**Background**

Children of eight and over who have outgrown snap-together toys want a figure that they can build, take apart and play with. We need a metal construction kit for a warrior robot: a figure on wheels, with a shield and an axe, screwed together at home, pushed along and posed by hand. It joins our existing construction range. We are a construction-toy maker with small presses and moulding machines.

**Goals**

- At least 200 pieces, fasteners included, for a long build.
- Head turns 45° each way, waist 15°, and each arm swings 40° either side of straight out. Shoulders, wrists and ankles can be posed too.
- Poses hold during play, with a shield and an axe of up to 15 g each, and joints do not unscrew themselves.
- With its wheels held, the displayed figure stands on an 8° slope, facing up or down.
- With its feet held, it takes a sideways push of 8 N at eye height without lasting bend.

**Constraints**

- 50,000 kits a year.
- Works cost of €6 at most, tooling share included.
- In its display pose, at most 220 mm tall and 190 mm wide; at most 300 g.
- Range standard: holes at 10 mm pitch and 4.3 mm across, M3.5 screws, 4 mm rods.
- One screwdriver and one spanner size fit every fastener.
- Used indoors on floors and tables. EN 71-1 applies, including its rules on edges and points.
- Presses take sheet up to 1 mm. Moulds have no sliding cores.
- Pieces are packed loose; the factory assembles nothing.

# The design

## What play asks of it

Nothing is powered, so there are no motors, cables or hoses. The loads are the figure's own weight and a child's hands. I take three cases:

- **Tilt:** 8° fore or aft, wheels held.
- **Push:** 8 N sideways at the eyes, about 191 mm up. That is 72 mm above the belt and 120 mm above the hips.
- **Pose:** every pivot carries what hangs on it, with 15 g in each hand.

The piece count and the cost pull the same way: many pieces, few kinds.

| Choice | Options | What settles it |
|---|---|---|
| Limbs | Special mouldings, or shared perforated beams | One angled beam makes feet, arms and chest: ten pieces from one mould |
| Stance | Upright, or leaning back 7° | Upright stands on only about 4° |
| Pivot nut | Plain, jammed pair, or lock nut | A plain nut unwinds; jammed pairs do not fit the wrists |
| Belt plate | 9.5 or 19.5 mm wide | About 225 or 110 MPa under the push |
| Sheet | 1.0 or 0.8 mm | 1.0 adds a quarter to roughly 100 g of steel, which is most of what the mass limit leaves |

## Feet that keep it upright

Each foot has two angled beams with the middle hole at the ankle and the end holes on the axles. The axles stand 37 mm apart and 7.7 mm below the ankles. Two 77 mm axles run through both feet and line them up. They stand out 1 mm at each side; at 90 mm it would be 7.5 mm, for a child to fall on.

Armour and weapons pull the weight forward. I estimate the centre of mass at 108 mm up, and leaning the legs back 7° moves it about 10 mm, to midway between the axles. Then atan(18.5/108) = 9.7°. Upright, 8 mm would remain in front: atan(8/108) = 4.2°.

The soft wheels grip the axles with 0.3 mm interference. That grip is all that keeps an axle in, which saves four retainers.

## Pivots that stay set

A plain nut turns with the link and walks off. Inside a wrist bracket there is 13 − 1.6 = 11.4 mm for the nuts of two facing screws. Jammed pairs, 5.6 mm deep, would need 10 mm screws, and two of these reach in 2 × (10 − 3.8) = 12.4 mm, so they would collide. So all 22 pivot screws get all-metal lock nuts with a plain nut's outline, and the same spanner fits. Their thread resists at least 100 N mm, against about 65 N mm of drag from a turning link.

At ankles, arm roots and wrists, an ABS beam in the stack gives the clamp its spring. Eight pivots clamp only steel, which has no give, so each gets a disc spring. One flat past touching is 0.6/6 = 0.1 mm and gives 147 N. With friction of 0.15 on two faces, at a mean radius of about 2.3 mm, that holds 147 × 0.15 × 2 × 2.3 = 101 N mm; I count on 100.

| Pivot | Needed, N mm | Available, N mm |
|---|---|---|
| Ankles, 10° off balance | 0.3 × 9.81 × 100 × sin 10° = 51 | about 400, to be tested |
| Shoulders, some 0.1 kg at 70 mm | 0.1 × 9.81 × 70 = 69 | 200 on two screws |
| Axe, 15 g at 60 mm | 0.015 × 9.81 × 60 = 9 | 100 |

Arms, wrists, waist and neck turn on near-upright axes and need less.

## Waist and hips from thin strip

The waist is one 35 mm screw, locked to two Z brackets. The belt plate turns on it between a washer and a disc spring.

The push puts 8 × 72 = 576 N mm on the belt plate, or 12.8 N at flanges 45 mm apart. At the washer's edge that is 12.8 × 18 / 2.08 = 111 MPa. DC01 can yield from 140 MPa, so the plate and the brackets' heads are two holes wide. The heads carry 8 × 89 / 20 = 36 N, which is 36 × 5.5 / 2.08 = 95 MPa at their washers. Lower down the brackets narrow to 9.5 mm, because the belly's floor strip swings past them. The screw itself, without help from the spacers around it, sees 8 × 85 / 2.07 = 329 MPa at the root of its thread, about where a common steel screw yields. So it is of property class 8.8, which yields at about 640 MPa and costs a little more. The neck has the same screw, so the two cannot be mixed up.

The hips are two standard four-hole strips, lapped. The push loads them hard: 8 × 120 / 50 = 19 N at each leg, times 10 mm to the Z bracket's screw, over 0.555 mm³ across that screw's hole, is about 345 MPa. In DC01 they might take a set from about 3 N. A child can straighten so flat and cheap a piece, but the brief allows no lasting bend. So the strips are pressed from HC420LA, which yields from 420 MPa but needs its own coil.

That leaves the Z brackets' narrow feet as the weak link. Their legs stand 20 mm apart, so each pulls or presses with 8 × 120 / 20 = 48 N, 5 mm from the foot's screw. Reckoned like the strips, that is 48 × 5 / 0.555 = 432 MPa, in DC01. Wider feet or another steel have to be worked out, together with the narrow legs, which have no sum.

## Arms tied to the shoulders

Two angled beams sandwich each shoulder bracket. A steel arch ties the upper beam to the top strip. When the arm swings 40°, the arch's two screws come 1.8 mm closer, so its outer hole is drawn out by 2 mm. The lock nut there is set half a turn back, leaving 0.3 mm for the foot to slide.

In display the arms swing 32° and 22° forward, which brings shield and axe in front of the body and keeps the width down.

## Head, and antennae without a special part

The face stands on an angle bracket above four spacers. Each antenna is a bought straight spring, bowed between two screws driven into its ends. Its wire ends are ordered rounded, as a plain cut leaves a sharp tip. A nut under the spring clamps the upright 10 mm screw to the antenna strip. Were the spring to bear on the strip itself, the hole could be only 3.7 mm wide and would take no rod. A washer under the antenna strip leaves 0.2 mm between the antenna screws and those on the shoulder blocks; without it they would collide. But a nut in that stack may be 0.25 mm thinner than drawn, which closes the gap. A second washer is needed; the neck screw has room for it, but it isn't in the model yet.

## Pieces and what their tools ask

Thirty steel pressings a kit are 1.5 million a year, so dies beat laser cutting.

| Pieces | Material and process | Demand on the shape |
|---|---|---|
| Strips, plates, brackets | DC01 (hip strips HC420LA), 0.8 mm, progressive dies, tumbled, nickel plated | 0.8 mm inside radius; first hole about 5.5 mm or more from a bend's outside |
| Arches, hoops | DC01, blanked and formed on a multi-slide | Constant 9.5 mm width |
| Beams, spacers, blocks, handles | ABS, injection moulded | Draft; all holes along the opening direction |
| Wheels, rod caps | TPE, injection moulded | 3.7 mm bores that grip 4 mm rods |
| Axles | S235 wire, cut, nickel plated | Chamfered ends |
| Screws, nuts, washers, disc springs, hip pins, antenna springs | Bought | Standard sizes |

## Building it, and getting back in

1. Build the legs and thread them onto the axles, then add spacers, wheels and outer foot plates. Tighten the ankles last.
2. Build the waist column and set its lock nut. Then fit the hip strips, which cover the screw's head.
3. Set the hips on the legs, and add side plates, belly, armour and collar.
4. Fit the top strip, arms, arches, shield and axe, then the head.
5. Set the ankles so that the figure balances.

Everything comes apart again with the same tools, but resetting the waist means taking off the hip strips.

## Against the brief

- **Pieces:** met, 30 pressings + 52 mouldings + 6 rods and springs + 146 fasteners = 234, for at least 200.
- **Movement:** met at waist (18° for 15°) and arms (46° for 40°) each way; shoulders, wrists and ankles turn too. The neck's 57° for 45° depends on the second washer.
- **Holding a pose:** to be tested. ABS settles under the nuts, so ankles, arms and wrists will want a touch of the spanner. If they slip during play, disc springs must be worked out there too.
- **Unscrewing:** 100 against 65 N mm on paper; whether lock nuts keep that through repeated builds is to be tested.
- **8° slope:** 9.7° on an estimated centre of mass; to be tested. The figure balances only within about 10° of its ankle setting.
- **8 N push:** missed on paper. The belt plate and the Z brackets' heads pass on plain beam sums, and so do the waist screw, at 329 of 640 MPa, and the hip strips, at 345 of 420 MPa. The Z brackets' narrow feet do not, at 432 MPa in a steel that can yield from 140, and their narrow legs have no sum. The top strip under the neck sees 8 × 33 / 45 × 12.5 / 0.555 = 132 MPa at its outer holes, too near 140 to pass without a closer sum. With those put right, a sample must still be pushed.
- **Height and width:** met, about 200 and 160 mm, for 220 and 190.
- **Mass:** met on an estimate of 250 to 270 g, for 300.
- **Range standard:** missed in places; the points of the triangle plates and the feet of the arches lie off the 10 mm pitch. May the buyer's range take the two as they are? Moving them alters face, chest, shield, axe and arms.
- **Tools:** met; one cross recess, and 6 mm across flats throughout.
- **EN 71-1:** to be tested, above all the axle ends, which stand out 77 / 2 − 37.5 = 1 mm, and the rounded ends of the antenna wire.
- **Volume:** not shown; 1.5 million pressings and 2.6 million mouldings a year need a sum of machine hours.
- **Machine limits:** met; 0.8 mm sheet for 1 mm, no sliding cores, no factory assembly.
- **€6:** not costed. Shared beams and brackets, two-plate moulds and bought springs serve it, but 234 pieces leave only 2.6 cents each, so it must be summed before dies are ordered.

## Still open

The model below has no cure yet for the Z brackets' narrow feet.

- **Hold up release:** the tests of poses, unscrewing, slope, push and EN 71-1.
- **Needed before dies are ordered:** the Z brackets' feet and legs, the top strip, the second neck washer, the sums of cost and machine hours, and the buyer's answer on pitch.

design.py (build123d, millimetres) builds the pieces and their assembly, and ends with product, the parts list, where each made piece names the folder of its shop programs. Its other words: bodies: what moves as one, the first standing still; joins: how the copies of a body hold; joints: a tree, each at 0 in the pose drawn; loops: pins that close a linkage; rolls: how it runs on the floor; order: each copy with the way it comes from, and how far; show: about six seconds of the product at work; along: threaded on before the wire is fixed; yearly: how many are made in a year; spec: the ratings, loads, sizes and flows of such a product; drives: what moves each axis; tools: tool points with their payload. Part 1 of 2:

FILE: design.py
"""Construction-kit warrior robot: perforated steel strips and plastic beams on a 10 mm grid, screwed together and posed by hand."""

from collections import defaultdict
from math import asin, atan2, cos, degrees, hypot, radians, sin, sqrt, tan

from build123d import *


# The kit's grid and fasteners
PITCH = 10
HOLE = 4.3
THREAD, THREAD_PITCH = 3.5, 0.6  # M3.5 coarse, ISO 261
HEAD_D, HEAD_H, HEAD_DOME, HEAD_EDGE = 6, 2.3, 5.2, 0.9
RECESS, RECESS_FLOOR, RECESS_CONE, RECESS_POINT = 3.9, 2.3, 26.5, 0.6  # cross recess H2, ISO 4757: the cone that the driver's wings meet
RECESS_W, RECESS_WEB, RECESS_DRAFT = 1, 1, 4
SCREW_POINT, SCREW_FILLET = 0.35, 0.2
SCREW_LENGTHS = (7, 10, 12, 16, 35)
NUT_AF, NUT_H, NUT_CHAMFER, NUT_FACE, NUT_LEAD = 6, 2.8, 30, 2.9, 0.2
WASHER_D = 9  # ISO 7089 M4, as thick as the sheet

# Pivots. Every screw that a link turns on has a lock nut: its pinched thread holds 100 N mm at least (ISO 2320), and a turning link drags it with about 65.
# Where only steel is clamped, a disc spring lies under that nut: 147 N, which holds a pose with 100 to 140 N mm.
PINCH_D, PINCH_DEPTH = 1.4, 0.15  # the dents in two flats of a lock nut
DISC_D, DISC_BORE, DISC_T, DISC_FREE, DISC_EDGE = 8, 4.2, 0.4, 0.6, 0.05  # DIN 2093 A 8
DISC_FITTED = DISC_FREE - THREAD_PITCH / 6  # the nut goes one flat past touching
ARCH_PLAY = THREAD_PITCH / 2  # the lock nut under an arch's outer foot goes half a turn back from tight, so that the foot slides free

# Steel pieces
SHEET, BEND_R = 0.8, 0.8
STRIP_W = 9.5
FIRST_HOLE = 5.5  # from the outside of a bend
TRIANGLE_H, TRIANGLE_R, TRIANGLE_SLOT = 26, 5, 8.2
U_W, U_HOLES = 13, (FIRST_HOLE, FIRST_HOLE + PITCH)
FLANGE_HOLE = 9.5  # cross strip: from the outside of its web
SIDE_X, SIDE_W, SIDE_H, SIDE_FLANGE, SIDE_CORNER = 23.5, 23, 30, 10.5, 1  # side plate
ANGLE_HOLE = 10  # in the long leg of the angle bracket
Z_LEG, Z_RISE = 10, 28.5  # Z bracket
PLATE_W = PITCH + STRIP_W
Z_NECK, Z_SHOULDER, Z_NECK_R = 18, 23, 3  # heights between which a Z bracket widens
BOW_R, BOW_FLAT = 12.6, 1  # arches and hoops: inside radius, and the straight above each foot
ARCH_HALF, HOOP_HALF = 77, 74  # degrees to each side of the crown
ARCH_HOLE, ARCH_SLOT = 19.5, 2  # the outer foot's hole is oblong: its screw slides there as the arm swings
HOOP_SPAN = 4 * PITCH

# Plastic pieces
BEAM_W, BEAM_T, BEAM_BOSS, BEAM_RIB, BEAM_POCKET, BEAM_CORNER, BEAM_FILLET = 12, 3, 8.6, 1, 0.7, 0.3, 0.25
BEAM_ANGLE, BEAM_KNEE_R, BEAM_TIP_R, BEAM_CROOK_R = 45, 2, 4.2, 0.8
EJECTOR_D, EJECTOR_MARK, EJECTOR_OUT = 2.5, 0.1, 3.1  # the ejector pins' marks in the pockets
DRAFT = 1
SPACER_D, SPACER_H = 9.6, 5
CAP_D, CAP_H, CAP_EDGE = 7.6, 4.5, 0.5
SOFT_BORE = 3.7  # rod caps and wheels grip their 4 mm rods
BLOCK_D, BLOCK_H, BLOCK_FOOT_D, BLOCK_FOOT_H = 8.4, 6, 6.6, 0.4
PEG_ROOT, PEG_TIP, PEG_L, PEG_EDGE = 4.2, 3.6, 27, 0.3
HANDLE_L, HANDLE_W, HANDLE_T, HANDLE_STEP, HANDLE_ROOT, HANDLE_CORNER = 5 * PITCH, 8, BEAM_T, 0.8, 0.5, 1.2
GRIP_W, GRIP_H, GRIP_L, GRIP_MID_L, GRIP_PITCH, GRIP_MID, GRIP_FIRST, GRIP_EDGE = 1.1, 0.6, 6.2, 7.2, 4.2, 1, 5.4, 0.4
GRIPS = 4  # ribs to each side of the middle pair

# Running gear
ROD_D, AXLE_L, ROD_CHAMFER, AXLE_LEAD = 4, 77, 0.3, 0.5  # the axles stand out 1 mm beyond the feet
WHEEL_D, TYRE_W, TYRE_SHOULDER, TYRE_EDGE = 26, 10, 1, 0.8
LUGS, LUG_W, LUG_H, LUG_GAP, LUG_R, BEAD_W = 16, 3.3, 0.4, 3, 1.2, 0.8
DISH_D, WEB_T = 19, 2.2  # the hollow in each side of the wheel
HUB_D, HUB_W, HUB_LAND, HUB_LEAD = 8.4, 8.2, 3, 0.4

# Antennae
WIRE, SPRING_D, SPRING_L, SPRING_COILS = 0.5, 4, 60, 40
COIL_D = 3.6  # where a screw is driven in, its thread widens the coils from 3.5 to this, and closes them to its own pitch
POST_L, EYE_L = 10, 12  # the screws that are driven into its ends, each through a nut
ANTENNA_X = 3 * PITCH
ANTENNA_RISE, ANTENNA_BACK, ANTENNA_PEAK = 9, 16, (16, 15, 26)  # the bow's guide points

# The pose, in degrees
LEAN, WAIST, STOOP, NECK = -7, 1.5, 7, 0
SHIELD_ARM, SHIELD_WRIST, SHIELD_TURN = 32, 10, 42
AXE_ARM, AXE_WRIST, AXE_TURN, BLADE_TURN = 22, -80, 54, -34
ARM_SWING = 46  # each way from straight out, to the end of the arch's oblong hole
RANGES = {  # from the pose until two pieces meet; axles, shield and axe turn all round
    "ankles": (-69, 67), "waist": (-20, 17), "shoulders": (-14, 25), "neck": (-57, 57),
    "right arm": (-ARM_SWING - SHIELD_ARM, ARM_SWING - SHIELD_ARM), "right wrist": (-150, 98),
    "left arm": (-ARM_SWING - AXE_ARM, ARM_SWING - AXE_ARM), "left wrist": (-198, 23),
}

# Places that follow from the grid
PEG_Z = (BLOCK_H + BLOCK_FOOT_H) / 2
HALF_BEND = radians(BEAM_ANGLE / 2)
AXLE_Y, AXLE_Z = 2 * PITCH * cos(HALF_BEND), WHEEL_D / 2
ANKLE_Z = AXLE_Z + 2 * PITCH * sin(HALF_BEND)
LEG_X = 2.5 * PITCH
HIP_Z = ANKLE_Z + 4 * PITCH
HIP_STRIP_Z = HIP_Z + FIRST_HOLE + SPACER_H
HIP_ROD_L = U_W + 2 * BEAM_T + 2 * CAP_H
Z_FOOT_X = 1.5 * PITCH
WAIST_SPACERS, NECK_SPACERS = 2, 4
WAIST_Z = HIP_STRIP_Z + 3 * SHEET + Z_RISE
BELT_Z = WAIST_Z + WAIST_SPACERS * SPACER_H + 2 * NUT_H + 2 * SHEET
ROW_3, ROW_2, ROW_1 = (BELT_Z + FLANGE_HOLE + k * PITCH for k in range(3))
TOP_Z = ROW_1 + FLANGE_HOLE
ANTENNA_Z = TOP_Z + NUT_H + NECK_SPACERS * SPACER_H + 2 * SHEET
EYE_H, FACE_Y = NUT_H + FIRST_HOLE, -ANGLE_HOLE  # the face's bracket stands on a nut
CROSS_X = SIDE_X - SHEET
FLANGE_X, FRONT_Y = SIDE_X - FIRST_HOLE, -(PITCH + SIDE_W) / 2
SHOULDER_X = SIDE_X + FIRST_HOLE + PITCH
ARMOUR_Y = FRONT_Y - NUT_H - SPACER_H  # a nut lies behind each stand-off
FLOOR_Y = ARMOUR_Y + 2 * BEAM_T + FIRST_HOLE
HOOP_TILT = asin((-PITCH - FLOOR_Y) / HOOP_SPAN)
HOOP_STEP = NUT_H - SHEET  # the lower foot stands on a nut
FLOOR_Z = ROW_3 - HOOP_SPAN * cos(HOOP_TILT) - FLANGE_HOLE
CHEST_TILT = radians(9.4)  # of the red chest beams: their second holes stand four pitches apart, their last ones two
CHEST_X = 2 * PITCH - PITCH * sin(CHEST_TILT)
BAR_Z = ROW_2 - PITCH * cos(CHEST_TILT)
KNEE_X, KNEE_Z = 2 * PITCH + PITCH * sin(CHEST_TILT), ROW_2 - 2 * PITCH * cos(CHEST_TILT)
POINT_Z = KNEE_Z - 2 * PITCH * cos(radians(BEAM_ANGLE) - CHEST_TILT)
TEE_REACH = PITCH * hypot(2, 3)
TEE_TILT = degrees(asin(KNEE_X / TEE_REACH) - atan2(2, 3))
TEE_Z = KNEE_Z - sqrt(TEE_REACH**2 - KNEE_X**2)


def polar(length, angle):
    return Vector(length * cos(radians(angle)), length * sin(radians(angle)))


# ---------------------------------------------------------------- steel


def bent_section(*corners):
    """The edge view of a bent strip, on the XZ plane, from the corners of its middle line."""
    with BuildSketch() as section:
        with BuildLine():
            FilletPolyline(*corners, radius=BEND_R + SHEET / 2)
        trace(line_width=SHEET)
    return Plane.XZ * section.sketch


def channel_section(width, height):
    x = (width - SHEET) / 2
    return bent_section((-x, height), (-x, SHEET / 2), (x, SHEET / 2), (x, height))


def flat_strip(holes):
    with BuildPart() as strip:
        with BuildSketch():
            SlotCenterToCenter((holes - 1) * PITCH, STRIP_W)
            with GridLocations(PITCH, 0, holes, 1):
                Circle(HOLE / 2, mode=Mode.SUBTRACT)
        extrude(amount=SHEET)
    return strip.part


def make_hip_strip():
    return flat_strip(4)


def make_antenna_strip():
    return flat_strip(7)


def make_triangle_plate():
    """The middle hole of the base is the origin; the point lies toward -Y."""
    with BuildPart() as plate:
        with BuildSketch():
            Polygon((-PITCH, 0), (0, -TRIANGLE_H), (PITCH, 0), align=None)
            offset(amount=TRIANGLE_R)
            with Locations((-PITCH, 0), (0, 0), (PITCH, 0), (0, -TRIANGLE_H)):
                Circle(HOLE / 2, mode=Mode.SUBTRACT)
            with Locations((0, -TRIANGLE_H / 2)):
                SlotOverall(TRIANGLE_SLOT, HOLE, rotation=90, mode=Mode.SUBTRACT)
        extrude(amount=SHEET)
    return plate.part


def double_angle(width, web_holes, leg_holes):
    """A strip with both ends bent up; the outside of its web lies on z = 0."""
    section = channel_section(width, leg_holes[-1] + STRIP_W)
    with BuildPart() as strip:
        extrude(section, amount=STRIP_W, both=True)
        with BuildSketch(Plane.YZ):
            SlotCenterToCenter(2 * leg_holes[-1], STRIP_W, rotation=90)
            with Locations(*[(0, z) for z in leg_holes]):
                Circle(HOLE / 2, mode=Mode.SUBTRACT)
        extrude(amount=width, both=True, mode=Mode.INTERSECT)
        with GridLocations(PITCH, 0, web_holes, 1):
            Hole(HOLE / 2)
    return strip.part


def make_u_bracket():
    return double_angle(U_W, 1, U_HOLES)


def make_cross_strip():
    return double_angle(2 * CROSS_X, 3, (FLANGE_HOLE,))


def make_belt_plate():
    """Two holes in each flange, and two in the web, so that it fits either way round."""
    section = channel_section(2 * CROSS_X, FLANGE_HOLE + STRIP_W)
    with BuildPart() as plate:
        extrude(section, amount=PLATE_W, both=True)
        with BuildSketch(Plane.YZ):
            RectangleRounded(PLATE_W, 2 * FLANGE_HOLE + STRIP_W, STRIP_W / 2)
            with Locations((0, FLANGE_HOLE)), GridLocations(PITCH, 0, 2, 1):
                Circle(HOLE / 2, mode=Mode.SUBTRACT)
        extrude(amount=2 * CROSS_X, both=True, mode=Mode.INTERSECT)
        with GridLocations(0, PITCH, 1, 2):
            Hole(HOLE / 2)
    return plate.part


def make_side_plate():
    """Three rows of holes: two columns in the web and one in each flange."""
    section = channel_section(SIDE_W, 2 * SIDE_FLANGE)
    with BuildPart() as plate:
        extrude(section, amount=SIDE_H, both=True)
        with BuildSketch(Plane.YZ):
            RectangleRounded(SIDE_H, 2 * SIDE_FLANGE, SIDE_CORNER)
            with Locations((0, FIRST_HOLE)), GridLocations(PITCH, 0, 3, 1):
                Circle(HOLE / 2, mode=Mode.SUBTRACT)
        extrude(amount=SIDE_W, both=True, mode=Mode.INTERSECT)
        with GridLocations(PITCH, PITCH, 2, 3):
            Hole(HOLE / 2)
    return plate.part


def make_angle_bracket():
    """The long leg lies along +X, the short one stands along +Z."""
    section = bent_section((SHEET / 2, 2 * PITCH), (SHEET / 2, SHEET / 2), (2 * PITCH, SHEET / 2))
    with BuildPart() as bracket:
        extrude(section, amount=STRIP_W, both=True)
        with BuildSketch():
            SlotCenterToCenter(2 * ANGLE_HOLE, STRIP_W)
            with Locations((ANGLE_HOLE, 0)):
                Circle(HOLE / 2, mode=Mode.SUBTRACT)
        extrude(amount=3 * PITCH, both=True, mode=Mode.INTERSECT)
        with BuildSketch(Plane.YZ):
            with Locations((0, FIRST_HOLE)):
                Rectangle(2 * STRIP_W, 2 * PITCH, align=(Align.CENTER, Align.MIN))
                Circle(STRIP_W / 2, mode=Mode.SUBTRACT)
                Circle(HOLE / 2)
        extrude(amount=2 * SHEET, both=True, mode=Mode.SUBTRACT)
    return bracket.part


def make_z_bracket():
    """Its foot stands on z = 0; the hole of its wide top tab lies on the Z axis."""
    low, high = SHEET / 2, Z_RISE + SHEET / 2
    section = bent_section((-PITCH, high), (Z_LEG, high), (Z_LEG, low), (Z_FOOT_X + PITCH, low))
    with BuildPart() as bracket:
        extrude(section, amount=PLATE_W, both=True)
        with BuildSketch():
            with Locations((Z_FOOT_X / 2, 0)):
                SlotCenterToCenter(Z_FOOT_X, STRIP_W)
            with Locations((Z_LEG / 2, 0)):
                RectangleRounded(Z_LEG + STRIP_W, PLATE_W, STRIP_W / 2)
            with Locations((Z_LEG, 0)):
                Rectangle(STRIP_W, PLATE_W)
            with Locations((0, 0), (Z_FOOT_X, 0)):
                Circle(HOLE / 2, mode=Mode.SUBTRACT)
        extrude(amount=2 * Z_RISE, both=True, mode=Mode.INTERSECT)
        with BuildSketch(Plane.YZ) as front:
            side = [(STRIP_W / 2, 0), (STRIP_W / 2, Z_NECK), (PLATE_W / 2, Z_SHOULDER), (PLATE_W / 2, Z_RISE + SHEET)]
            Polygon(*side, *[(-y, z) for y, z in reversed(side)], align=None)
            fillet(front.vertices().filter_by_position(Axis.Y, Z_NECK, Z_SHOULDER), Z_NECK_R)
            with Locations(*[(0, z) for z in U_HOLES]):
                Circle(HOLE / 2, mode=Mode.SUBTRACT)
        extrude(amount=2 * Z_FOOT_X, both=True, mode=Mode.INTERSECT)
    return bracket.part


def bow_side(half, flat):
    """How far out from the crown, and how far below it, the foot of a bowed strip begins."""
    a, radii = radians(half), BOW_R + BEND_R + SHEET
    return radii * sin(a) + flat * cos(a), radii * (1 - cos(a)) + flat * sin(a)


def bowed_strip(half, flats, hole, slot=0):
    """A round bow between two feet; the foot at -X stands on z = 0. flats: the straights at -X and +X; slot: how far the hole at +X is drawn out."""
    middle, small = BOW_R + SHEET / 2, BEND_R + SHEET / 2
    crown = Vector(0, bow_side(half, flats[0])[1] + SHEET / 2)
    with BuildPart() as bow:
        with BuildSketch(Plane.XZ):
            with BuildLine():
                arc = CenterArc(crown - Vector(0, middle), middle, 90 - half, 2 * half)
                for side, start, flat in ((-1, arc @ 1, flats[0]), (1, arc @ 0, flats[1])):
                    straight = PolarLine(start, flat, -90 + side * (90 - half))
                    heel = JernArc(straight @ 1, straight % 1, small, side * half)
                    Line(heel @ 1, (side * (hole + STRIP_W), (heel @ 1).Y))
            trace(line_width=SHEET)
        extrude(amount=STRIP_W, both=True)
        with BuildSketch():
            SlotCenterToCenter(2 * hole, STRIP_W)
            with GridLocations(hole, 0, 3, 1):
                Circle(HOLE / 2, mode=Mode.SUBTRACT)
            if slot:
                with Locations((hole - slot / 2, 0)):
                    SlotCenterToCenter(slot, HOLE, mode=Mode.SUBTRACT)
        extrude(amount=2 * BOW_R, both=True, mode=Mode.INTERSECT)
    return bow.part


ARCH_RISE = bow_side(ARCH_HALF, BOW_FLAT)[1] + SHEET
HOOP_FLATS = (BOW_FLAT + HOOP_STEP / sin(radians(HOOP_HALF)), BOW_FLAT)


def make_shoulder_arch():
    return bowed_strip(ARCH_HALF, (BOW_FLAT, BOW_FLAT), ARCH_HOLE, ARCH_SLOT)


def make_side_hoop():
    return bowed_strip(HOOP_HALF, HOOP_FLATS, HOOP_SPAN / 2)


def rod(length, lead):
    with BuildPart() as pin:
        Cylinder(ROD_D / 2, length, align=(Align.CENTER, Align.CENTER, Align.MIN))
        chamfer(pin.edges().filter_by(GeomType.CIRCLE), lead)
    return pin.part


def make_axle():
    return rod(AXLE_L, AXLE_LEAD)


def make_hip_rod():
    """Parallel pin, ISO 2338."""
    return rod(HIP_ROD_L, ROD_CHAMFER)


def screw(length):
    """The head bears on z = 0. Its recess is a drafted cross within a cone, with a web in each corner."""
    r, rim = THREAD / 2, HEAD_H - HEAD_DOME + sqrt(HEAD_DOME**2 - (HEAD_D / 2) ** 2)
    floor = HEAD_H - (RECESS - RECESS_FLOOR) / 2 / tan(radians(RECESS_CONE))
    arm = ((RECESS_WEB, -RECESS_W / 2), (RECESS, -RECESS_W / 2), (RECESS, RECESS_W / 2), (RECESS_WEB, RECESS_W / 2))
    with BuildPart() as recess:
        with BuildSketch(Plane.XY.offset(HEAD_H)):
            Polygon(*[Vector(p).rotate(Axis.Z, a) for a in range(0, 360, 90) for p in arm], align=None)
        extrude(amount=-HEAD_H, taper=RECESS_DRAFT)
        with BuildSketch(Plane.XZ):
            Polygon((0, floor - RECESS_POINT), (RECESS_FLOOR / 2, floor), (RECESS / 2, HEAD_H), (0, HEAD_H), align=None)
        revolve(axis=Axis.Z, mode=Mode.INTERSECT)
    with BuildPart() as part:
        with BuildSketch(Plane.XZ) as section:
            with BuildLine():
                Polyline((0, HEAD_H), (0, -length), (r - SCREW_POINT, -length), (r, SCREW_POINT - length), (r, 0), (HEAD_D / 2, 0), (HEAD_D / 2, rim))
                RadiusArc((0, HEAD_H), (HEAD_D / 2, rim), HEAD_DOME)
            make_face()
            fillet(section.vertices().sort_by_distance((HEAD_D / 2, rim))[0], HEAD_EDGE)
            fillet(section.vertices().filter_by_position(Axis.Y, -0.01, 0.01), SCREW_FILLET)
        revolve(axis=Axis.Z)
        add(recess.part, mode=Mode.SUBTRACT)
    return part.part


def make_screw_7():
    return screw(7)


def make_screw_10():
    return screw(10)


def make_screw_12():
    return screw(12)


def make_screw_16():
    return screw(16)


def make_screw_35():
    return screw(35)


NUT_CORNER = NUT_AF / sqrt(3)
NUT_DROP = (NUT_CORNER - NUT_FACE) * tan(radians(NUT_CHAMFER))


def make_nut():
    with BuildPart() as nut:
        with BuildSketch(Plane.XZ):
            Polygon((0, 0), (NUT_FACE, 0), (2 * NUT_CORNER - NUT_FACE, 2 * NUT_DROP), (2 * NUT_CORNER - NUT_FACE, NUT_H - 2 * NUT_DROP), (NUT_FACE, NUT_H), (0, NUT_H), align=None)
        revolve(axis=Axis.Z)
        with BuildSketch():
            RegularPolygon(NUT_CORNER, 6)
        extrude(amount=NUT_H, mode=Mode.INTERSECT)
        Hole(THREAD / 2)
        chamfer(nut.faces().filter_by(GeomType.CYLINDER).edges().filter_by(GeomType.CIRCLE), NUT_LEAD)
    return nut.part


def make_lock_nut():
    """A plain nut, pinched in the middle of two flats: it locks either way up, and on a screw that ends flush with it."""
    with BuildPart() as nut:
        add(make_nut())
        with BuildSketch(Plane.XZ.offset(NUT_AF / 2)):
            with Locations((0, NUT_H / 2)):
                Circle(PINCH_D / 2)
        dent = extrude(amount=-PINCH_DEPTH, mode=Mode.SUBTRACT)
        mirror(dent, Plane.XZ, mode=Mode.SUBTRACT)
    return nut.part


def make_disc_spring():
    """Drawn unloaded, with its rim on z = 0."""
    with BuildPart() as disc:
        with BuildSketch(Plane.XZ) as section:
            Polygon((DISC_D / 2, 0), (DISC_D / 2, DISC_T), (DISC_BORE / 2, DISC_FREE), (DISC_BORE / 2, DISC_FREE - DISC_T), align=None)
            fillet(section.vertices(), DISC_EDGE)
        revolve(axis=Axis.Z)
    return disc.part


def make_washer():
    with BuildPart() as washer:
        with BuildSketch():
            Circle(WASHER_D / 2)
            Circle(HOLE / 2, mode=Mode.SUBTRACT)
        extrude(amount=SHEET)
    return washer.part


def antenna_runs(side):
    """The spring's middle line as fitted, with the turns on each run: on the upright screw, over the bow, and on the end of the eye screw."""
    foot, post = (Vector(side * ANTENNA_X, 0, z) for z in (NUT_H + WIRE / 2, POST_L - SHEET))
    tip, end = (Vector(side * PITCH, FACE_Y + y, EYE_H) for y in (EYE_L - SHEET - SPACER_H, NUT_H + WIRE / 2))
    peak = Vector(side * ANTENNA_PEAK[0], *ANTENNA_PEAK[1:])
    bow = Edge.make_bezier(post, post + Vector(0, 0, ANTENNA_RISE), peak, tip + Vector(0, ANTENNA_BACK, 0), tip)
    first, last = (round((b - a).length / THREAD_PITCH) for a, b in ((foot, post), (tip, end)))
    return (Edge.make_line(foot, post), first), (bow, SPRING_COILS - first - last), (Edge.make_line(tip, end), last)


def antenna(side):
    """The straight spring, drawn as its two screws hold it bowed."""
    steps = 8  # points to a turn
    stations = [(line, k / (steps * turns)) for line, turns in antenna_runs(side) for k in range(steps * turns)]
    stations.append((stations[-1][0], 1))
    points, across = [], Vector(1, 0, 0)
    for k, (line, share) in enumerate(stations):
        along = line % share
        plane = Plane(line @ share, across - along * across.dot(along), along)
        points.append(plane.from_local_coords(polar(COIL_D / 2, 360 * k / steps)))
        across = plane.x_dir
    coil = Spline(points)
    path = Wire([coil.trim(k / SPRING_COILS, (k + 1) / SPRING_COILS) for k in range(SPRING_COILS)])
    with BuildPart() as spring:
        with BuildSketch(Plane(path @ 0, z_dir=path % 0)):
            Circle(WIRE / 2)
        sweep(path=path, is_frenet=True)
        for line, _ in antenna_runs(side)[::2]:  # the threads, plain
            with BuildSketch(Plane(line @ 0.5, z_dir=line % 0)):
                Circle(THREAD / 2)
            extrude(amount=line.length / 2 + WIRE, both=True, mode=Mode.SUBTRACT)
    return spring.part


def make_right_antenna():
    return antenna(-1)


def make_left_antenna():
    return antenna(1)


# ---------------------------------------------------------------- plastic


def beam(corners, tips, holes, knee=None, crooks=(), marks=()):
    """A beam with a rim, a boss at each hole and ribs between them, sunk alike on both faces.
    holes: (place, angle of the beam there); crooks: inside corners; marks: where ejector pins meet its underside."""
    with BuildSketch() as outline:
        Polygon(*corners, align=None)
        fillet([outline.vertices().sort_by_distance(tip)[0] for tip in tips], BEAM_TIP_R)
        if knee:
            fillet(outline.vertices().sort_by_distance(knee)[0], BEAM_KNEE_R)
    spots = [place for place, _ in holes]
    with BuildSketch() as pockets:
        add(outline.sketch)
        offset(amount=-BEAM_RIB, kind=Kind.INTERSECTION)
        with Locations(*[Location(place, angle + 90) for place, angle in holes]):
            Circle(BEAM_BOSS / 2, mode=Mode.SUBTRACT)
        for a, angle in holes:
            near = [b for b in spots if abs((b - a).length - PITCH) < 0.01]
            if len(near) > 1:
                with Locations(a):
                    Rectangle(BEAM_RIB, BEAM_W, rotation=angle, mode=Mode.SUBTRACT)
            for b in near:
                with Locations((a + b) / 2):
                    Rectangle(PITCH / 2, BEAM_RIB, rotation=degrees(atan2((b - a).Y, (b - a).X)), mode=Mode.SUBTRACT)
        fillet(pockets.vertices(), BEAM_CORNER)
    with BuildPart() as hollows:
        extrude(pockets.sketch, amount=BEAM_POCKET, dir=(0, 0, 1))
        fillet(hollows.edges().group_by(Axis.Z)[-1], BEAM_FILLET)
        mirror(about=Plane.XY.offset(BEAM_T / 2))
    with BuildPart() as part:
        with BuildSketch() as plan:
            add(outline.sketch)
            for crook in crooks:
                fillet(plan.vertices().sort_by_distance(crook)[0], BEAM_CROOK_R)
        extrude(amount=BEAM_T, dir=(0, 0, 1), taper=DRAFT)
        add(hollows.part, mode=Mode.SUBTRACT)
        with Locations(*spots):
            Hole(HOLE / 2)
        if marks:
            with BuildSketch(Plane.XY.offset(BEAM_POCKET)), Locations(*marks):
                Circle(EJECTOR_D / 2)
            extrude(amount=EJECTOR_MARK, mode=Mode.SUBTRACT)
    return part.part


def beam_end(hole, angle):
    """The three corners of a pointed end, anticlockwise."""
    return [hole + polar(BEAM_W / 2, angle + turn) for turn in (-90, 0, 90)]


def straight_holes(count):
    return [(Vector((k - (count - 1) / 2) * PITCH, 0), 0) for k in range(count)]


ANGLED_HOLES = [(polar(k * PITCH, (k < 0) * BEAM_ANGLE - BEAM_ANGLE / 2), (k < 0) * BEAM_ANGLE / 2 - (k > 0) * BEAM_ANGLE / 2) for k in range(-2, 3)]
TEE_HOLES = straight_holes(3) + [(Vector(2 * PITCH, k * PITCH), 90) for k in range(-1, 4)]


def straight_beam(count, marks=()):
    holes = straight_holes(count)
    first, last = beam_end(holes[0][0], 180), beam_end(holes[-1][0], 0)
    return beam(first + last, (first[1], last[1]), holes, marks=marks)


def make_long_beam():
    return straight_beam(5)


def make_short_beam():
    return straight_beam(3, [(side * PITCH / 2, EJECTOR_OUT) for side in (-1, 1)])


def make_angled_beam():
    """The middle hole is the origin; both halves slope toward -Y."""
    first, last = beam_end(ANGLED_HOLES[0][0], 180 + BEAM_ANGLE / 2), beam_end(ANGLED_HOLES[-1][0], -BEAM_ANGLE / 2)
    knee = Vector(0, BEAM_W / 2 / cos(HALF_BEND))
    return beam(first + [-knee] + last + [knee], (first[1], last[1]), ANGLED_HOLES, knee, [-knee])


def make_tee_beam():
    """The middle hole of the stem is the origin; the five-hole bar stands at +X."""
    stem, low, high = beam_end(TEE_HOLES[0][0], 180), beam_end(TEE_HOLES[3][0], -90), beam_end(TEE_HOLES[-1][0], 90)
    crooks = [Vector(2 * PITCH - BEAM_W / 2, side * BEAM_W / 2) for side in (-1, 1)]
    return beam(stem + crooks[:1] + low + high + crooks[1:], (stem[1], low[1], high[1]), TEE_HOLES, crooks=crooks, marks=[(2 * PITCH + EJECTOR_OUT, 1.5 * PITCH)])


def make_spacer():
    with BuildPart() as spacer:
        with BuildSketch():
            Circle(SPACER_D / 2)
            Circle(HOLE / 2, mode=Mode.SUBTRACT)
        extrude(amount=SPACER_H, taper=DRAFT / 2)
    return spacer.part


def make_rod_cap():
    with BuildPart() as cap:
        with BuildSketch():
            Circle(CAP_D / 2)
        extrude(amount=CAP_H, taper=2 * DRAFT)
        fillet(cap.edges().sort_by(Axis.Z)[-1], CAP_EDGE)
        Hole(SOFT_BORE / 2)
        chamfer(cap.edges().group_by(Axis.Z)[0].sort_by(SortBy.RADIUS)[0], ROD_CHAMFER)
    return cap.part


def make_shoulder_block():
    """An eye on a low foot, with a tapering peg toward -Y."""
    with BuildPart() as block:
        with BuildSketch(Plane.XY.offset(PEG_Z)):
            Circle(BLOCK_D / 2)
        extrude(amount=BLOCK_H - PEG_Z, both=True, taper=DRAFT)
        with BuildSketch():
            Circle(BLOCK_FOOT_D / 2)
        extrude(amount=BLOCK_FOOT_H)
        for reach, diameter in ((0, PEG_ROOT), (PEG_L, PEG_TIP)):
            with BuildSketch(Plane.XZ.offset(reach)), Locations((0, PEG_Z)):
                Circle(diameter / 2)
        loft(ruled=True)
        fillet(block.edges().sort_by(Axis.Y)[0], PEG_EDGE)
        Hole(HOLE / 2)
    return block.part


def make_handle_strip():
    """Ribbed on top, with a hole at each end; the end at +X is stepped down."""
    ribs = [(side * (GRIP_FIRST + k * GRIP_PITCH), 0) for side in (-1, 1) for k in range(GRIPS)]
    with BuildPart() as strip:
        with BuildSketch():
            RectangleRounded(HANDLE_L + HANDLE_W, HANDLE_W, HANDLE_CORNER)
        extrude(amount=HANDLE_T, taper=DRAFT)
        with BuildSketch(Plane.XZ):
            with Locations(((HANDLE_L + HANDLE_W) / 2, HANDLE_T)):
                RectangleRounded(2 * HANDLE_W, 2 * HANDLE_STEP, HANDLE_ROOT)
        extrude(amount=HANDLE_W, both=True, mode=Mode.SUBTRACT)
        with BuildSketch(Plane.XY.offset(HANDLE_T)):
            with Locations(*ribs):
                SlotOverall(GRIP_L, GRIP_W, rotation=90)
            with GridLocations(2 * GRIP_MID, 0, 2, 1):
                SlotOverall(GRIP_MID_L, GRIP_W, rotation=90)
        extrude(amount=GRIP_H)
        fillet(strip.edges().group_by(Axis.Z)[-1], GRIP_EDGE)
        with GridLocations(HANDLE_L, 0, 2, 1):
            Hole(HOLE / 2)
    return strip.part


def tyre_section(crown, width):
    """The crowned rim, from the edge of the dish outward."""
    with BuildSketch() as section:
        with BuildLine():
            shoulder = crown - TYRE_SHOULDER
            ThreePointArc((shoulder, -width / 2), (crown, 0), (shoulder, width / 2))
            Polyline((shoulder, width / 2), (DISH_D / 2, width / 2), (DISH_D / 2, -width / 2), (shoulder, -width / 2))
        make_face()
        fillet(section.vertices().group_by(Axis.X)[-1], TYRE_EDGE)
    return section.sketch


def make_wheel():
    """One soft moulding: a hub that grips the axle on a land between two lead-ins, a web, and a rim with a middle bead and two rows of lugs."""
    crown, bore, hub, dish = WHEEL_D / 2, SOFT_BORE / 2, HUB_D / 2, DISH_D / 2
    lean = (TYRE_W - WEB_T) / 2 * tan(radians(3 * DRAFT))
    half = [(bore, HUB_LAND / 2), (bore + HUB_LEAD, HUB_W / 2), (hub, HUB_W / 2), (hub + lean, WEB_T / 2), (dish - lean, WEB_T / 2), (dish, TYRE_W / 2)]
    rim = tyre_section(crown - LUG_H, TYRE_W)
    with BuildSketch() as section:
        Polygon(*half, *[(r, -z) for r, z in reversed(half)], align=None)
        fillet(section.vertices().filter_by_position(Axis.Y, -WEB_T, WEB_T).filter_by_position(Axis.X, hub, dish), WEB_T / 3)
        add(rim)
    carcass, tread = Plane.XZ * section.sketch, Plane.XZ * tyre_section(crown, TYRE_W - LUG_H / 2)
    with BuildPart() as lugs:
        with BuildSketch(Plane.YZ.offset(dish + LUG_H)):
            with GridLocations(0, TYRE_W + LUG_GAP, 1, 2):
                RectangleRounded(LUG_W, TYRE_W, LUG_R)
        extrude(amount=crown)
        revolve(Rot(0, 0, -90) * tread, Axis.Z, 180, mode=Mode.INTERSECT)
    with BuildPart() as wheel:
        revolve(Rot(0, 0, 180 / LUGS) * carcass, Axis.Z)
        with BuildSketch():
            Circle(crown)
            Circle(dish + LUG_H, mode=Mode.SUBTRACT)
        extrude(amount=BEAD_W / 2, both=True)
        with PolarLocations(0, LUGS):
            add(lugs.part)
    return wheel.part


# ---------------------------------------------------------------- assembly, in the order of the building plan

X, Y, Z = Vector(1, 0, 0), Vector(0, 1, 0), Vector(0, 0, 1)
SIDES = {-1: "right", 1: "left"}  # the robot's own; it faces -Y
CLEAR = 60  # travel that brings a piece clear

places, bodies, order, benches = defaultdict(list), defaultdict(list, feet=[]), [], []
joins, joints, loops, wheels, tools = [], [], [], [], []


def about(point, x=0, z=0):
    return Pos(point) * Rot(x, 0, z) * Pos(-point)


def seat(frame, origin, up, along=None):
    """The place of a piece that lies at origin with its +Z along up and its +X along along."""
    return frame * Location(Plane(Vector(origin), along or (Y if abs(up.X) > 0.9 else X), up))


def way(frame, direction):
    return [round(v, 5) + 0 for v in (frame * Pos(direction)).position - frame.position]


def spot(frame, *point):
    return [round(v, 4) for v in (frame * Pos(*point)).position]


def step(name, frame, moves):
    moves = moves or (Z * CLEAR,)
    how = {"path": [way(frame, move) for move in moves]} if len(moves) > 1 else {"from": way(frame, moves[0].normalized()), "travel": moves[0].length}
    (benches[-1] if benches else order).append({"put": [name], **how})


def put(piece, body, place, *moves):
    """Adds a copy. moves lead from its place outward, in its own axes; without them it comes down its own Z."""
    places[piece].append(place)
    name = f"{piece}-{len(places[piece])}"
    bodies[body].append(name)
    step(name, place, moves)
    return name


def begin_group():
    benches.append([])


def put_group(name, frame, *moves):
    order.append({"group": name, "steps": benches.pop()})
    step("@" + name, frame, moves)


def stack(piece, body, place, count):
    return [put(piece, body, place * Pos(0, 0, k * SPACER_H)) for k in range(count)]


def behind(head, grip):
    """The place of what goes onto a screw's shank, grip below its head."""
    return head * Pos(0, 0, -grip) * Rot(180, 0, 0)


def put_nut(body, head, length, grip, aside=None, lead=0.3, kind="Nut"):
    """aside: the way from which the nut comes where there is no room in line with the screw, in the screw's axes."""
    moves = (Z * (length - grip + lead), Vector(aside.X, -aside.Y) * CLEAR) if aside else ()
    return put(kind, body, behind(head, grip), *moves)


def bolt(body, head, length, grip, turn=0, **nut_way):
    name = put(f"Screw {length}", body, head * Rot(0, 0, turn))
    put_nut(body, head, length, grip, **nut_way)
    return name


def pivot_bolt(body, head, length, grip, **nut_way):
    """A screw that a link turns on, with a lock nut."""
    bolt(body, head, length, grip, kind="Lock nut", **nut_way)


def sprung_nut(body, head, length, grip, **nut_way):
    """A disc spring with its rim on the steel that turns, and the lock nut that sets it. Gives the spring."""
    spring = put_nut(body, head, length, grip, kind="Disc spring", **nut_way)
    put_nut(body, head, length, grip + DISC_FITTED, kind="Lock nut", **nut_way)
    return spring


def hinge(name, on, moves, frame, point, axis, holds_by=None):
    joints.append({"name": name, "type": "hinge", "on": on, "moves": moves, "at": spot(frame, *point), "axis": way(frame, axis)})
    if name in RANGES:
        joints[-1]["range"] = list(RANGES[name])
    if holds_by:  # one of the pairs of faces that the pivot's screw clamps
        joints[-1]["holds_by"] = list(holds_by)


FEET = Location()
LEGS = about(Z * ANKLE_Z, x=LEAN)
TORSO = LEGS * Rot(0, 0, WAIST)
YOKE = TORSO * about(Z * ROW_1, x=STOOP)
HEAD = YOKE * Rot(0, 0, NECK) * Pos(0, 0, ANTENNA_Z)


def foot_plate(side, face):
    """One screw holds the plate to the outside of a leg beam."""
    foot = FEET * Pos(side * LEG_X, 0, 0)
    plate = put("Angled beam", "feet", seat(foot, (face * (U_W / 2 + BEAM_T), 0, ANKLE_Z), X * face, Y * face))
    pivot_bolt("legs", seat(foot, (face * (U_W / 2 + 2 * BEAM_T), 0, ANKLE_Z), X * face), 10, 2 * BEAM_T, aside=X + Y * face)  # the nut comes in over the rear wheel
    return plate


def hip_screw(side):
    """Its place, and its length: the right one also passes a washer."""
    return seat(LEGS, (side * LEG_X, 0, HIP_Z + FIRST_HOLE - SHEET), -Z), 12 if side < 0 else 10


def build_leg(side):
    """Two beams on a U bracket, with the inner foot plate. Gives the outer beam."""
    leg, shins = LEGS * Pos(side * LEG_X, 0, 0), {}
    place, length = hip_screw(side)
    begin_group()
    put("U bracket", "legs", seat(leg, (0, 0, HIP_Z + FIRST_HOLE), -Z))
    put(f"Screw {length}", "legs", place)
    for face in (-1, 1):
        shins[face] = put("Long beam", "legs", seat(leg, (face * U_W / 2, 0, HIP_Z - 2 * PITCH), X * face, Z))
        bolt("legs", seat(leg, (face * (U_W / 2 + BEAM_T), 0, HIP_Z - PITCH), X * face), 7, BEAM_T + SHEET, aside=X)
    foot_plate(side, -side)
    put("Yellow spacer", "legs", leg * Pos(0, 0, HIP_Z + FIRST_HOLE))
    if side < 0:
        put("Washer", "legs", leg * Pos(0, 0, HIP_STRIP_Z))  # takes up the lap of the hip strips
    put_group(f"{SIDES[side]} leg", leg, X * side * CLEAR)
    return shins[side]


def build_running_gear():
    """Legs, spacers, wheels and outer foot plates go onto the two axles one by one, so that the axles line them up before their screws are tight."""
    lines = {name: seat(FEET, (0, end * AXLE_Y, AXLE_Z), X, Y * end) for name, end in (("front axle", -1), ("rear axle", 1))}
    build_leg(-1)
    axles = {name: put("Axle", name, line * Pos(0, 0, -AXLE_L / 2), Z * AXLE_L) for name, line in lines.items()}
    shin = build_leg(1)
    for side in SIDES:
        for name, line in lines.items():
            middle = line * Pos(0, 0, side * LEG_X) * Rot(90 - 90 * side, 0, 0)
            put("Yellow spacer", name, behind(middle, HUB_W / 2), -Z * CLEAR)
            wheel = put("Wheel", name, middle)  # pushed on with a sleeve whose floor stops on the axle's end
            put("Yellow spacer", name, middle * Pos(0, 0, HUB_W / 2))
            joins.append([wheel, axles[name], "press"])
            wheels.append([name, wheel])
        plate = foot_plate(side, side)
    hinge("ankles", "feet", "legs", FEET, (0, 0, ANKLE_Z), X, (shin, plate))
    joints[-1]["lifted"] = True  # it stands within 10 degrees of the pose; for the rest of the range a hand holds it, on the floor or off it
    for name, line in lines.items():
        hinge(name, "feet", name, line, (0, 0, 0), Z)


def build_hips():
    """Two Z brackets carry the waist column with the belt plate, and stand on two lapped strips, which go onto the legs."""
    waist = seat(LEGS, (0, 0, WAIST_Z - 3 * SHEET), -Z)
    begin_group()
    put("Z bracket", "legs", LEGS * Pos(0, 0, HIP_STRIP_Z + SHEET))
    put("Z bracket", "legs", LEGS * Pos(0, 0, HIP_STRIP_Z + 2 * SHEET) * Rot(0, 0, 180))
    put("Washer", "legs", waist * Pos(0, 0, -SHEET))  # the column's three washers spread its load over the thin sheets
    put("Screw 35", "legs", waist)
    put("Washer", "legs", LEGS * Pos(0, 0, WAIST_Z))
    put("Nut", "legs", LEGS * Pos(0, 0, WAIST_Z + SHEET))  # locks the screw to the brackets, steel on steel
    stack("Red spacer", "legs", LEGS * Pos(0, 0, WAIST_Z + SHEET + NUT_H), WAIST_SPACERS)
    put("Nut", "legs", LEGS * Pos(0, 0, BELT_Z - SHEET - NUT_H))
    put("Washer", "legs", LEGS * Pos(0, 0, BELT_Z - SHEET))
    belt = put("Belt plate", "torso", TORSO * Pos(0, -PITCH / 2, BELT_Z))
    spring = sprung_nut("legs", waist, 35, BELT_Z - WAIST_Z + 4 * SHEET)  # a driver holds the screw against the lock nut, before the hip strips cover its head
    hinge("waist", "legs", "torso", LEGS, (0, 0, BELT_Z), Z, (spring, belt))
    begin_group()
    put("Hip strip", "legs", LEGS * Pos(PITCH, 0, HIP_STRIP_Z))
    put("Hip strip", "legs", LEGS * Pos(-PITCH, 0, HIP_STRIP_Z + SHEET))
    for side in SIDES:
        bolt("legs", LEGS * Pos(side * PITCH / 2, 0, HIP_STRIP_Z + 2 * SHEET), 7, 2 * SHEET)
    put_group("hip strips", LEGS, -Z * CLEAR)
    for side in SIDES:  # the bare belt plate turns a quarter aside for the driver
        head = LEGS * Pos(side * Z_FOOT_X, 0, HIP_STRIP_Z + (2 + (side < 0)) * SHEET)
        put("Screw 7", "legs", head, Z * PITCH, X * side * CLEAR)
        put_nut("legs", head, 7, 2 * SHEET)
    put_group("hips", LEGS)
    for side in SIDES:
        leg = LEGS * Pos(side * LEG_X, 0, 0)
        put_nut("legs", *hip_screw(side), (2 + (side < 0)) * SHEET + SPACER_H, aside=Y)
        pin = put("Hip rod", "legs", seat(leg, (-side * HIP_ROD_L / 2, 0, HIP_Z), X * side))
        for face in (-1, 1):
            cap = put("Rod cap", "legs", seat(leg, (face * (U_W / 2 + BEAM_T), 0, HIP_Z), X * face), Z * 2 * CAP_H, X * CLEAR)
            joins.append([cap, pin, "press"])


def build_torso():
    """Two side plates on the belt plate; the hoops hang from them and carry the floor strip. Gives the left side plate."""
    for side in SIDES:
        plate = put("Side plate", "torso", seat(TORSO, (side * SIDE_X, -PITCH / 2, ROW_2), -X * side), -Z * CLEAR)
        bolt("torso", seat(TORSO, (side * SIDE_X, 0, ROW_3), X * side, Z), 7, 2 * SHEET, aside=X)
    begin_group()
    put("Cross strip", "torso", TORSO * Pos(0, FLOOR_Y, FLOOR_Z))
    put("Angle bracket", "torso", seat(TORSO, (0, FLOOR_Y - FIRST_HOLE, FLOOR_Z + SHEET), Y, Z), X * CLEAR)
    bolt("torso", TORSO * Pos(0, FLOOR_Y, FLOOR_Z + 2 * SHEET), 7, 2 * SHEET)
    for side in SIDES:
        down = Vector(0, -sin(HOOP_TILT), -cos(HOOP_TILT))
        hoop = seat(TORSO, Vector(side * SIDE_X, -PITCH, ROW_3) + down * HOOP_SPAN / 2, X * side, down)
        lower = hoop * Pos(HOOP_SPAN / 2, 0, HOOP_STEP + SHEET)
        begin_group()
        put("Side hoop", "torso", hoop)
        bolt("torso", lower, 10, SHEET)
        put_group(f"{SIDES[side]} hoop", hoop)
        put_nut("torso", lower, 10, 2 * SHEET + NUT_H, aside=-X)
    put_group("belly", TORSO, -Y * CLEAR)
    for side in SIDES:
        bolt("torso", seat(TORSO, (side * (SIDE_X + SHEET), -PITCH, ROW_3), X * side, Z), 7, 3 * SHEET, aside=X)
    return plate


def build_armour():
    """Red beams, grey bars, the chest plate and the yellow frame, built aside and hung on the side plates."""
    def front(x, z, layers, extra=0, along=X):
        return seat(TORSO, (x, ARMOUR_Y - layers * BEAM_T - extra, z), -Y, along)

    begin_group()
    for side in SIDES:
        put("Angled beam", "torso", front(side * KNEE_X, KNEE_Z, 0) * Rot(0, 0, -side * (90 + BEAM_ANGLE / 2 - degrees(CHEST_TILT))))
    put("Long beam", "torso", front(0, BAR_Z, 1))
    put("Short beam", "torso", front(0, POINT_Z, 2) * Rot(180, 0, 0), -Z * CLEAR)
    for side in SIDES:
        bolt("torso", front(side * 2 * PITCH, BAR_Z, 2), 10, 2 * BEAM_T, turn=10 - 20 * side)
        bolt("torso", front(side * PITCH, POINT_Z, 2), 10, 2 * BEAM_T, turn=25)
    put("Triangle plate", "torso", front(0, BAR_Z, 2))
    for z in (BAR_Z, POINT_Z):
        bolt("torso", front(0, z, 2, SHEET), 7, SHEET + BEAM_T, turn=-20)
    put("Tee beam", "torso", front(0, TEE_Z, -1) * Rot(0, 0, -TEE_TILT), -Z * CLEAR)
    bolt("torso", front(KNEE_X, KNEE_Z, 1), 10, 2 * BEAM_T, turn=-15)
    knee = front(-KNEE_X, KNEE_Z, 1)
    bolt("torso", knee, 12, BEAM_T)
    put("Tee beam", "torso", front(0, TEE_Z, -1) * Rot(0, 0, TEE_TILT) * Rot(0, 180, 0))
    put_nut("torso", knee, 12, 3 * BEAM_T)
    tops = [front(side * (CHEST_X + FLANGE_X) / 2, ROW_2, 1) for side in SIDES]
    for top in tops:
        put("Screw 16", "torso", top * Rot(0, 0, 25))
        put("Yellow spacer", "torso", behind(top, BEAM_T))
        put_nut("torso", top, 16, BEAM_T + SPACER_H)
    put_group("armour", TORSO, -Y * CLEAR)
    for top in tops:
        put_nut("torso", top, 16, BEAM_T + SPACER_H + NUT_H + SHEET, aside=Y)
    bolt("torso", front(0, TEE_Z, 0), 10, 2 * BEAM_T + SHEET, turn=-15)


def build_collar():
    """Two U brackets back to back, held by one screw in the left side plate."""
    y = FRONT_Y - U_W / 2
    begin_group()
    put("Red spacer", "torso", seat(TORSO, (-SPACER_H / 2, y, ROW_1), X))
    for side in SIDES:
        put("U bracket", "torso", seat(TORSO, (side * SPACER_H / 2, y, ROW_1), X * side))
    bolt("torso", seat(TORSO, (-SPACER_H / 2 - SHEET, y, ROW_1), -X), 10, SPACER_H + 2 * SHEET)
    put_group("collar", TORSO, Z * CLEAR)
    head = seat(TORSO, (FLANGE_X, FRONT_Y - SHEET, ROW_1), -Y)
    put("Screw 7", "torso", head, Z * 8, Y * CLEAR)
    put_nut("torso", head, 7, 2 * SHEET, aside=Y)


def build_yoke(side_plate):
    """The top strip and both shoulder brackets turn together on the two shoulder screws."""
    top = put("Cross strip", "yoke", seat(YOKE, (0, 0, TOP_Z), -Z), -Z * CLEAR)
    shoulders = {}
    for side in SIDES:
        shoulders[side] = put("U bracket", "yoke", seat(YOKE, (side * SIDE_X, 0, ROW_1), X * side, Z))
        head = seat(YOKE, (side * (SIDE_X + SHEET), 0, ROW_1), X * side, Z)
        put("Screw 7", "yoke", head)
        sprung_nut("yoke", head, 7, 3 * SHEET, aside=Y * -side, lead=PITCH + NUT_H)
    hinge("shoulders", "torso", "yoke", TORSO, (0, 0, ROW_1), X, (shoulders[1], side_plate))
    return top, shoulders

def build_arm(side, swing, wrist, shoulder, top):
    """Two angled beams on the shoulder bracket, and the arch that ties the upper one to the top strip. Gives the place of the hand."""
    name = SIDES[side]
    arm, arch, pin = f"{name} arm", f"{name} arch", f"{name} arch screw"
    heading = 90 - side * (90 + swing)
    root = Vector(side * SHOULDER_X, 0, ROW_1)
    second, elbow = root + polar(PITCH, heading), root + polar(2 * PITCH, heading)
    end = elbow + polar(2 * PITCH, heading - side * BEAM_ANGLE)
    outward = polar(1, heading - side * (BEAM_ANGLE / 2 - 90))
    for up in (-1, 1):
        bone = put("Angled beam", arm, seat(YOKE, elbow + Z * up * U_W / 2, Z * up, outward.cross(Z * up)))
        pivot_bolt("yoke", seat(YOKE, root + Z * up * (U_W / 2 + BEAM_T), Z * up, Y), 7, BEAM_T + SHEET, aside=X)
    hinge(arm, "yoke", arm, YOKE, root, Z * -side, (bone, shoulder))

    inner = Vector(side * PITCH, 0, TOP_Z)
    outer = Vector(second.X, second.Y, TOP_Z)
    along = (outer - inner).normalized()
    crown = inner + along * ARCH_HOLE
    begin_group()
    bow = put("Shoulder arch", arch, seat(YOKE, crown, Z, along))
    put("Shoulder block", arch, YOKE * Pos(crown + Z * ARCH_RISE))
    sag = BOW_R - sqrt(BOW_R**2 - NUT_FACE**2)
    bolt(arch, seat(YOKE, crown + Z * (ARCH_RISE + BLOCK_H), Z, Z.cross(along)), 12, BLOCK_H + SHEET + sag)
    put_group(arch, YOKE)
    heel = YOKE * Pos(inner + Z * SHEET)
    put("Screw 7", "yoke", heel)
    sprung_nut("yoke", heel, 7, 2 * SHEET, aside=Y - X * side / 2)
    pivot_bolt(pin, YOKE * Pos(outer + Z * SHEET), 7, SHEET + BEAM_T + ARCH_PLAY, aside=Y)
    hinge(pin, arm, pin, YOKE, outer, Z)  # it clamps nothing, and is free to turn in the beam
    hinge(arch, "yoke", arch, YOKE, inner, Z * -side, (bow, top))
    loops.append({"between": [arch, pin], "type": "slot", "at": spot(YOKE, outer), "axis": way(YOKE, Z), "along": way(YOKE, along)})
    reach = polar(1, heading - side * BEAM_ANGLE + wrist)
    return seat(YOKE, end + reach * U_HOLES[1], -reach, Z), bone


def fit_hand(side, hand, bracket, bone):
    """The hand goes between the beams' ends, and turns on two screws there."""
    name = SIDES[side]
    for up in (-1, 1):
        pivot_bolt(f"{name} hand", seat(hand, (up * (U_W / 2 + BEAM_T), 0, U_HOLES[1]), X * up, Z), 7, BEAM_T + SHEET, aside=X)
    hinge(f"{name} wrist", f"{name} arm", f"{name} hand", hand, (0, 0, U_HOLES[1]), X * -side, (bracket, bone))
    tools.append({"on": bracket, "at": spot(hand, 0, 0, 0), "payload_kg": 0.012})  # the weight of a shield or axe, which is all that a hand carries


def build_shield(hand, bone):
    """Two triangles, base over base, on a spacer in front of the hand."""
    out = behind(hand, 0)
    face = out * Pos(0, 0, NUT_H + SPACER_H) * Rot(0, 0, SHIELD_TURN)  # a nut locks the shield to its screw
    boss = face * Pos(0, 0, 2 * SHEET)
    bracket = put("U bracket", "right hand", hand, -Z * CLEAR)
    fit_hand(-1, hand, bracket, bone)
    begin_group()
    put("Triangle plate", "shield", face * Rot(0, 0, -90))
    put("Triangle plate", "shield", face * Pos(0, 0, SHEET) * Rot(0, 0, 90))
    put("Screw 16", "shield", boss * Rot(0, 0, -35))
    put("Yellow spacer", "shield", behind(face, 0))
    put_nut("shield", boss, 16, 2 * SHEET + SPACER_H)
    put_group("shield", out)
    spring = sprung_nut("shield", out * Pos(0, 0, NUT_H + SPACER_H + 2 * SHEET), 16, 3 * SHEET + SPACER_H + NUT_H, aside=Y)
    hinge("shield", "right hand", "shield", out, (0, 0, 0), Z, (spring, bracket))


def build_axe(hand, bone):
    """An angle bracket on the hand carries the handle, two ribbed strips, with a triangle as its blade."""
    bracket = put("U bracket", "left hand", hand, -Z * CLEAR)
    flange = seat(hand, (0, FIRST_HOLE, 0), -Y, -Z)
    holder = put("Angle bracket", "left hand", flange, X * CLEAR)
    bolt("left hand", behind(hand, SHEET), 7, 2 * SHEET, aside=-Y)
    fit_hand(1, hand, bracket, bone)
    face = seat(flange, (ANGLE_HOLE, 0, -NUT_H), -Z, -X)  # a nut locks the handle to its screw
    handle = face * Rot(0, 0, AXE_TURN)
    blade = handle * Pos(-HANDLE_L, 0, 2 * HANDLE_T) * Rot(0, 0, BLADE_TURN - AXE_TURN + 90)
    begin_group()
    put("Handle strip", "axe", handle * Pos(HANDLE_L / 2, 0, 0))
    put("Handle strip", "axe", handle * Pos(-HANDLE_L / 2, 0, HANDLE_T))
    put("Triangle plate", "axe", blade * Rot(0, 0, 180) * Pos(0, TRIANGLE_H, 0))
    bolt("axe", blade * Pos(0, 0, SHEET), 7, SHEET + HANDLE_T, turn=15)
    grip = 2 * HANDLE_T - HANDLE_STEP
    pivot = face * Pos(0, 0, grip)
    bolt("axe", pivot, 16, grip)
    put_group("axe", face)
    spring = sprung_nut("axe", pivot, 16, grip + NUT_H + SHEET, aside=Y)
    hinge("axe", "left hand", "axe", face, (0, 0, -NUT_H), Z, (spring, holder))


def build_head(top):
    """The face, the antenna strip and the neck column on one long screw."""
    neck = HEAD * Pos(0, 0, NUT_H + SHEET)
    begin_group()
    put("Angle bracket", "head", seat(HEAD, (0, FACE_Y, NUT_H), Z, Y))
    face = seat(HEAD, (0, FACE_Y, EYE_H), -Y)
    put("Triangle plate", "head", face)
    bolt("head", face * Pos(0, 0, SHEET), 7, 2 * SHEET, turn=40)
    bolt("head", neck, 35, SHEET)
    put("Antenna strip", "head", HEAD * Pos(0, 0, -SHEET), -Z * CLEAR)
    put("Washer", "head", behind(HEAD, SHEET))  # lifts the antennae's screws clear of those in the shoulder blocks
    stack("Yellow spacer", "head", behind(HEAD, 2 * SHEET), NECK_SPACERS)
    column = 3 * SHEET + NUT_H + NECK_SPACERS * SPACER_H
    put_nut("head", neck, 35, column)
    for side, name in SIDES.items():
        # The upright screw is driven through its nut into the straight spring; that is bowed over to the eye's nut, and the eye screw is driven through the nut into it.
        post = seat(HEAD, (side * ANTENNA_X, 0, -SHEET), -Z)
        pupil = face * Pos(side * PITCH, 0, SHEET + SPACER_H)
        put_nut("head", pupil, EYE_L, SPACER_H + SHEET)
        put_nut("head", post, POST_L, SHEET)
        put(f"{name.title()} antenna", "head", HEAD, Y * CLEAR)
        put(f"Screw {POST_L}", "head", post)
        put("Red spacer", "head", pupil * Pos(0, 0, -SPACER_H))
        put(f"Screw {EYE_L}", "head", pupil * Rot(0, 0, 15 + 20 * side))
    put_group("head", HEAD)
    spring = sprung_nut("head", neck, 35, column + NUT_H + SHEET, aside=Y)
    hinge("neck", "yoke", "head", YOKE, (0, 0, TOP_Z), Z, (spring, top))


build_running_gear()
build_hips()
left_plate = build_torso()
build_armour()
build_collar()
top_strip, shoulder_brackets = build_yoke(left_plate)
build_shield(*build_arm(-1, SHIELD_ARM, SHIELD_WRIST, shoulder_brackets[-1], top_strip))
build_axe(*build_arm(1, AXE_ARM, AXE_WRIST, shoulder_brackets[1], top_strip))
build_head(top_strip)


def copies(name, piece):
    return [place * piece for place in places[name]]
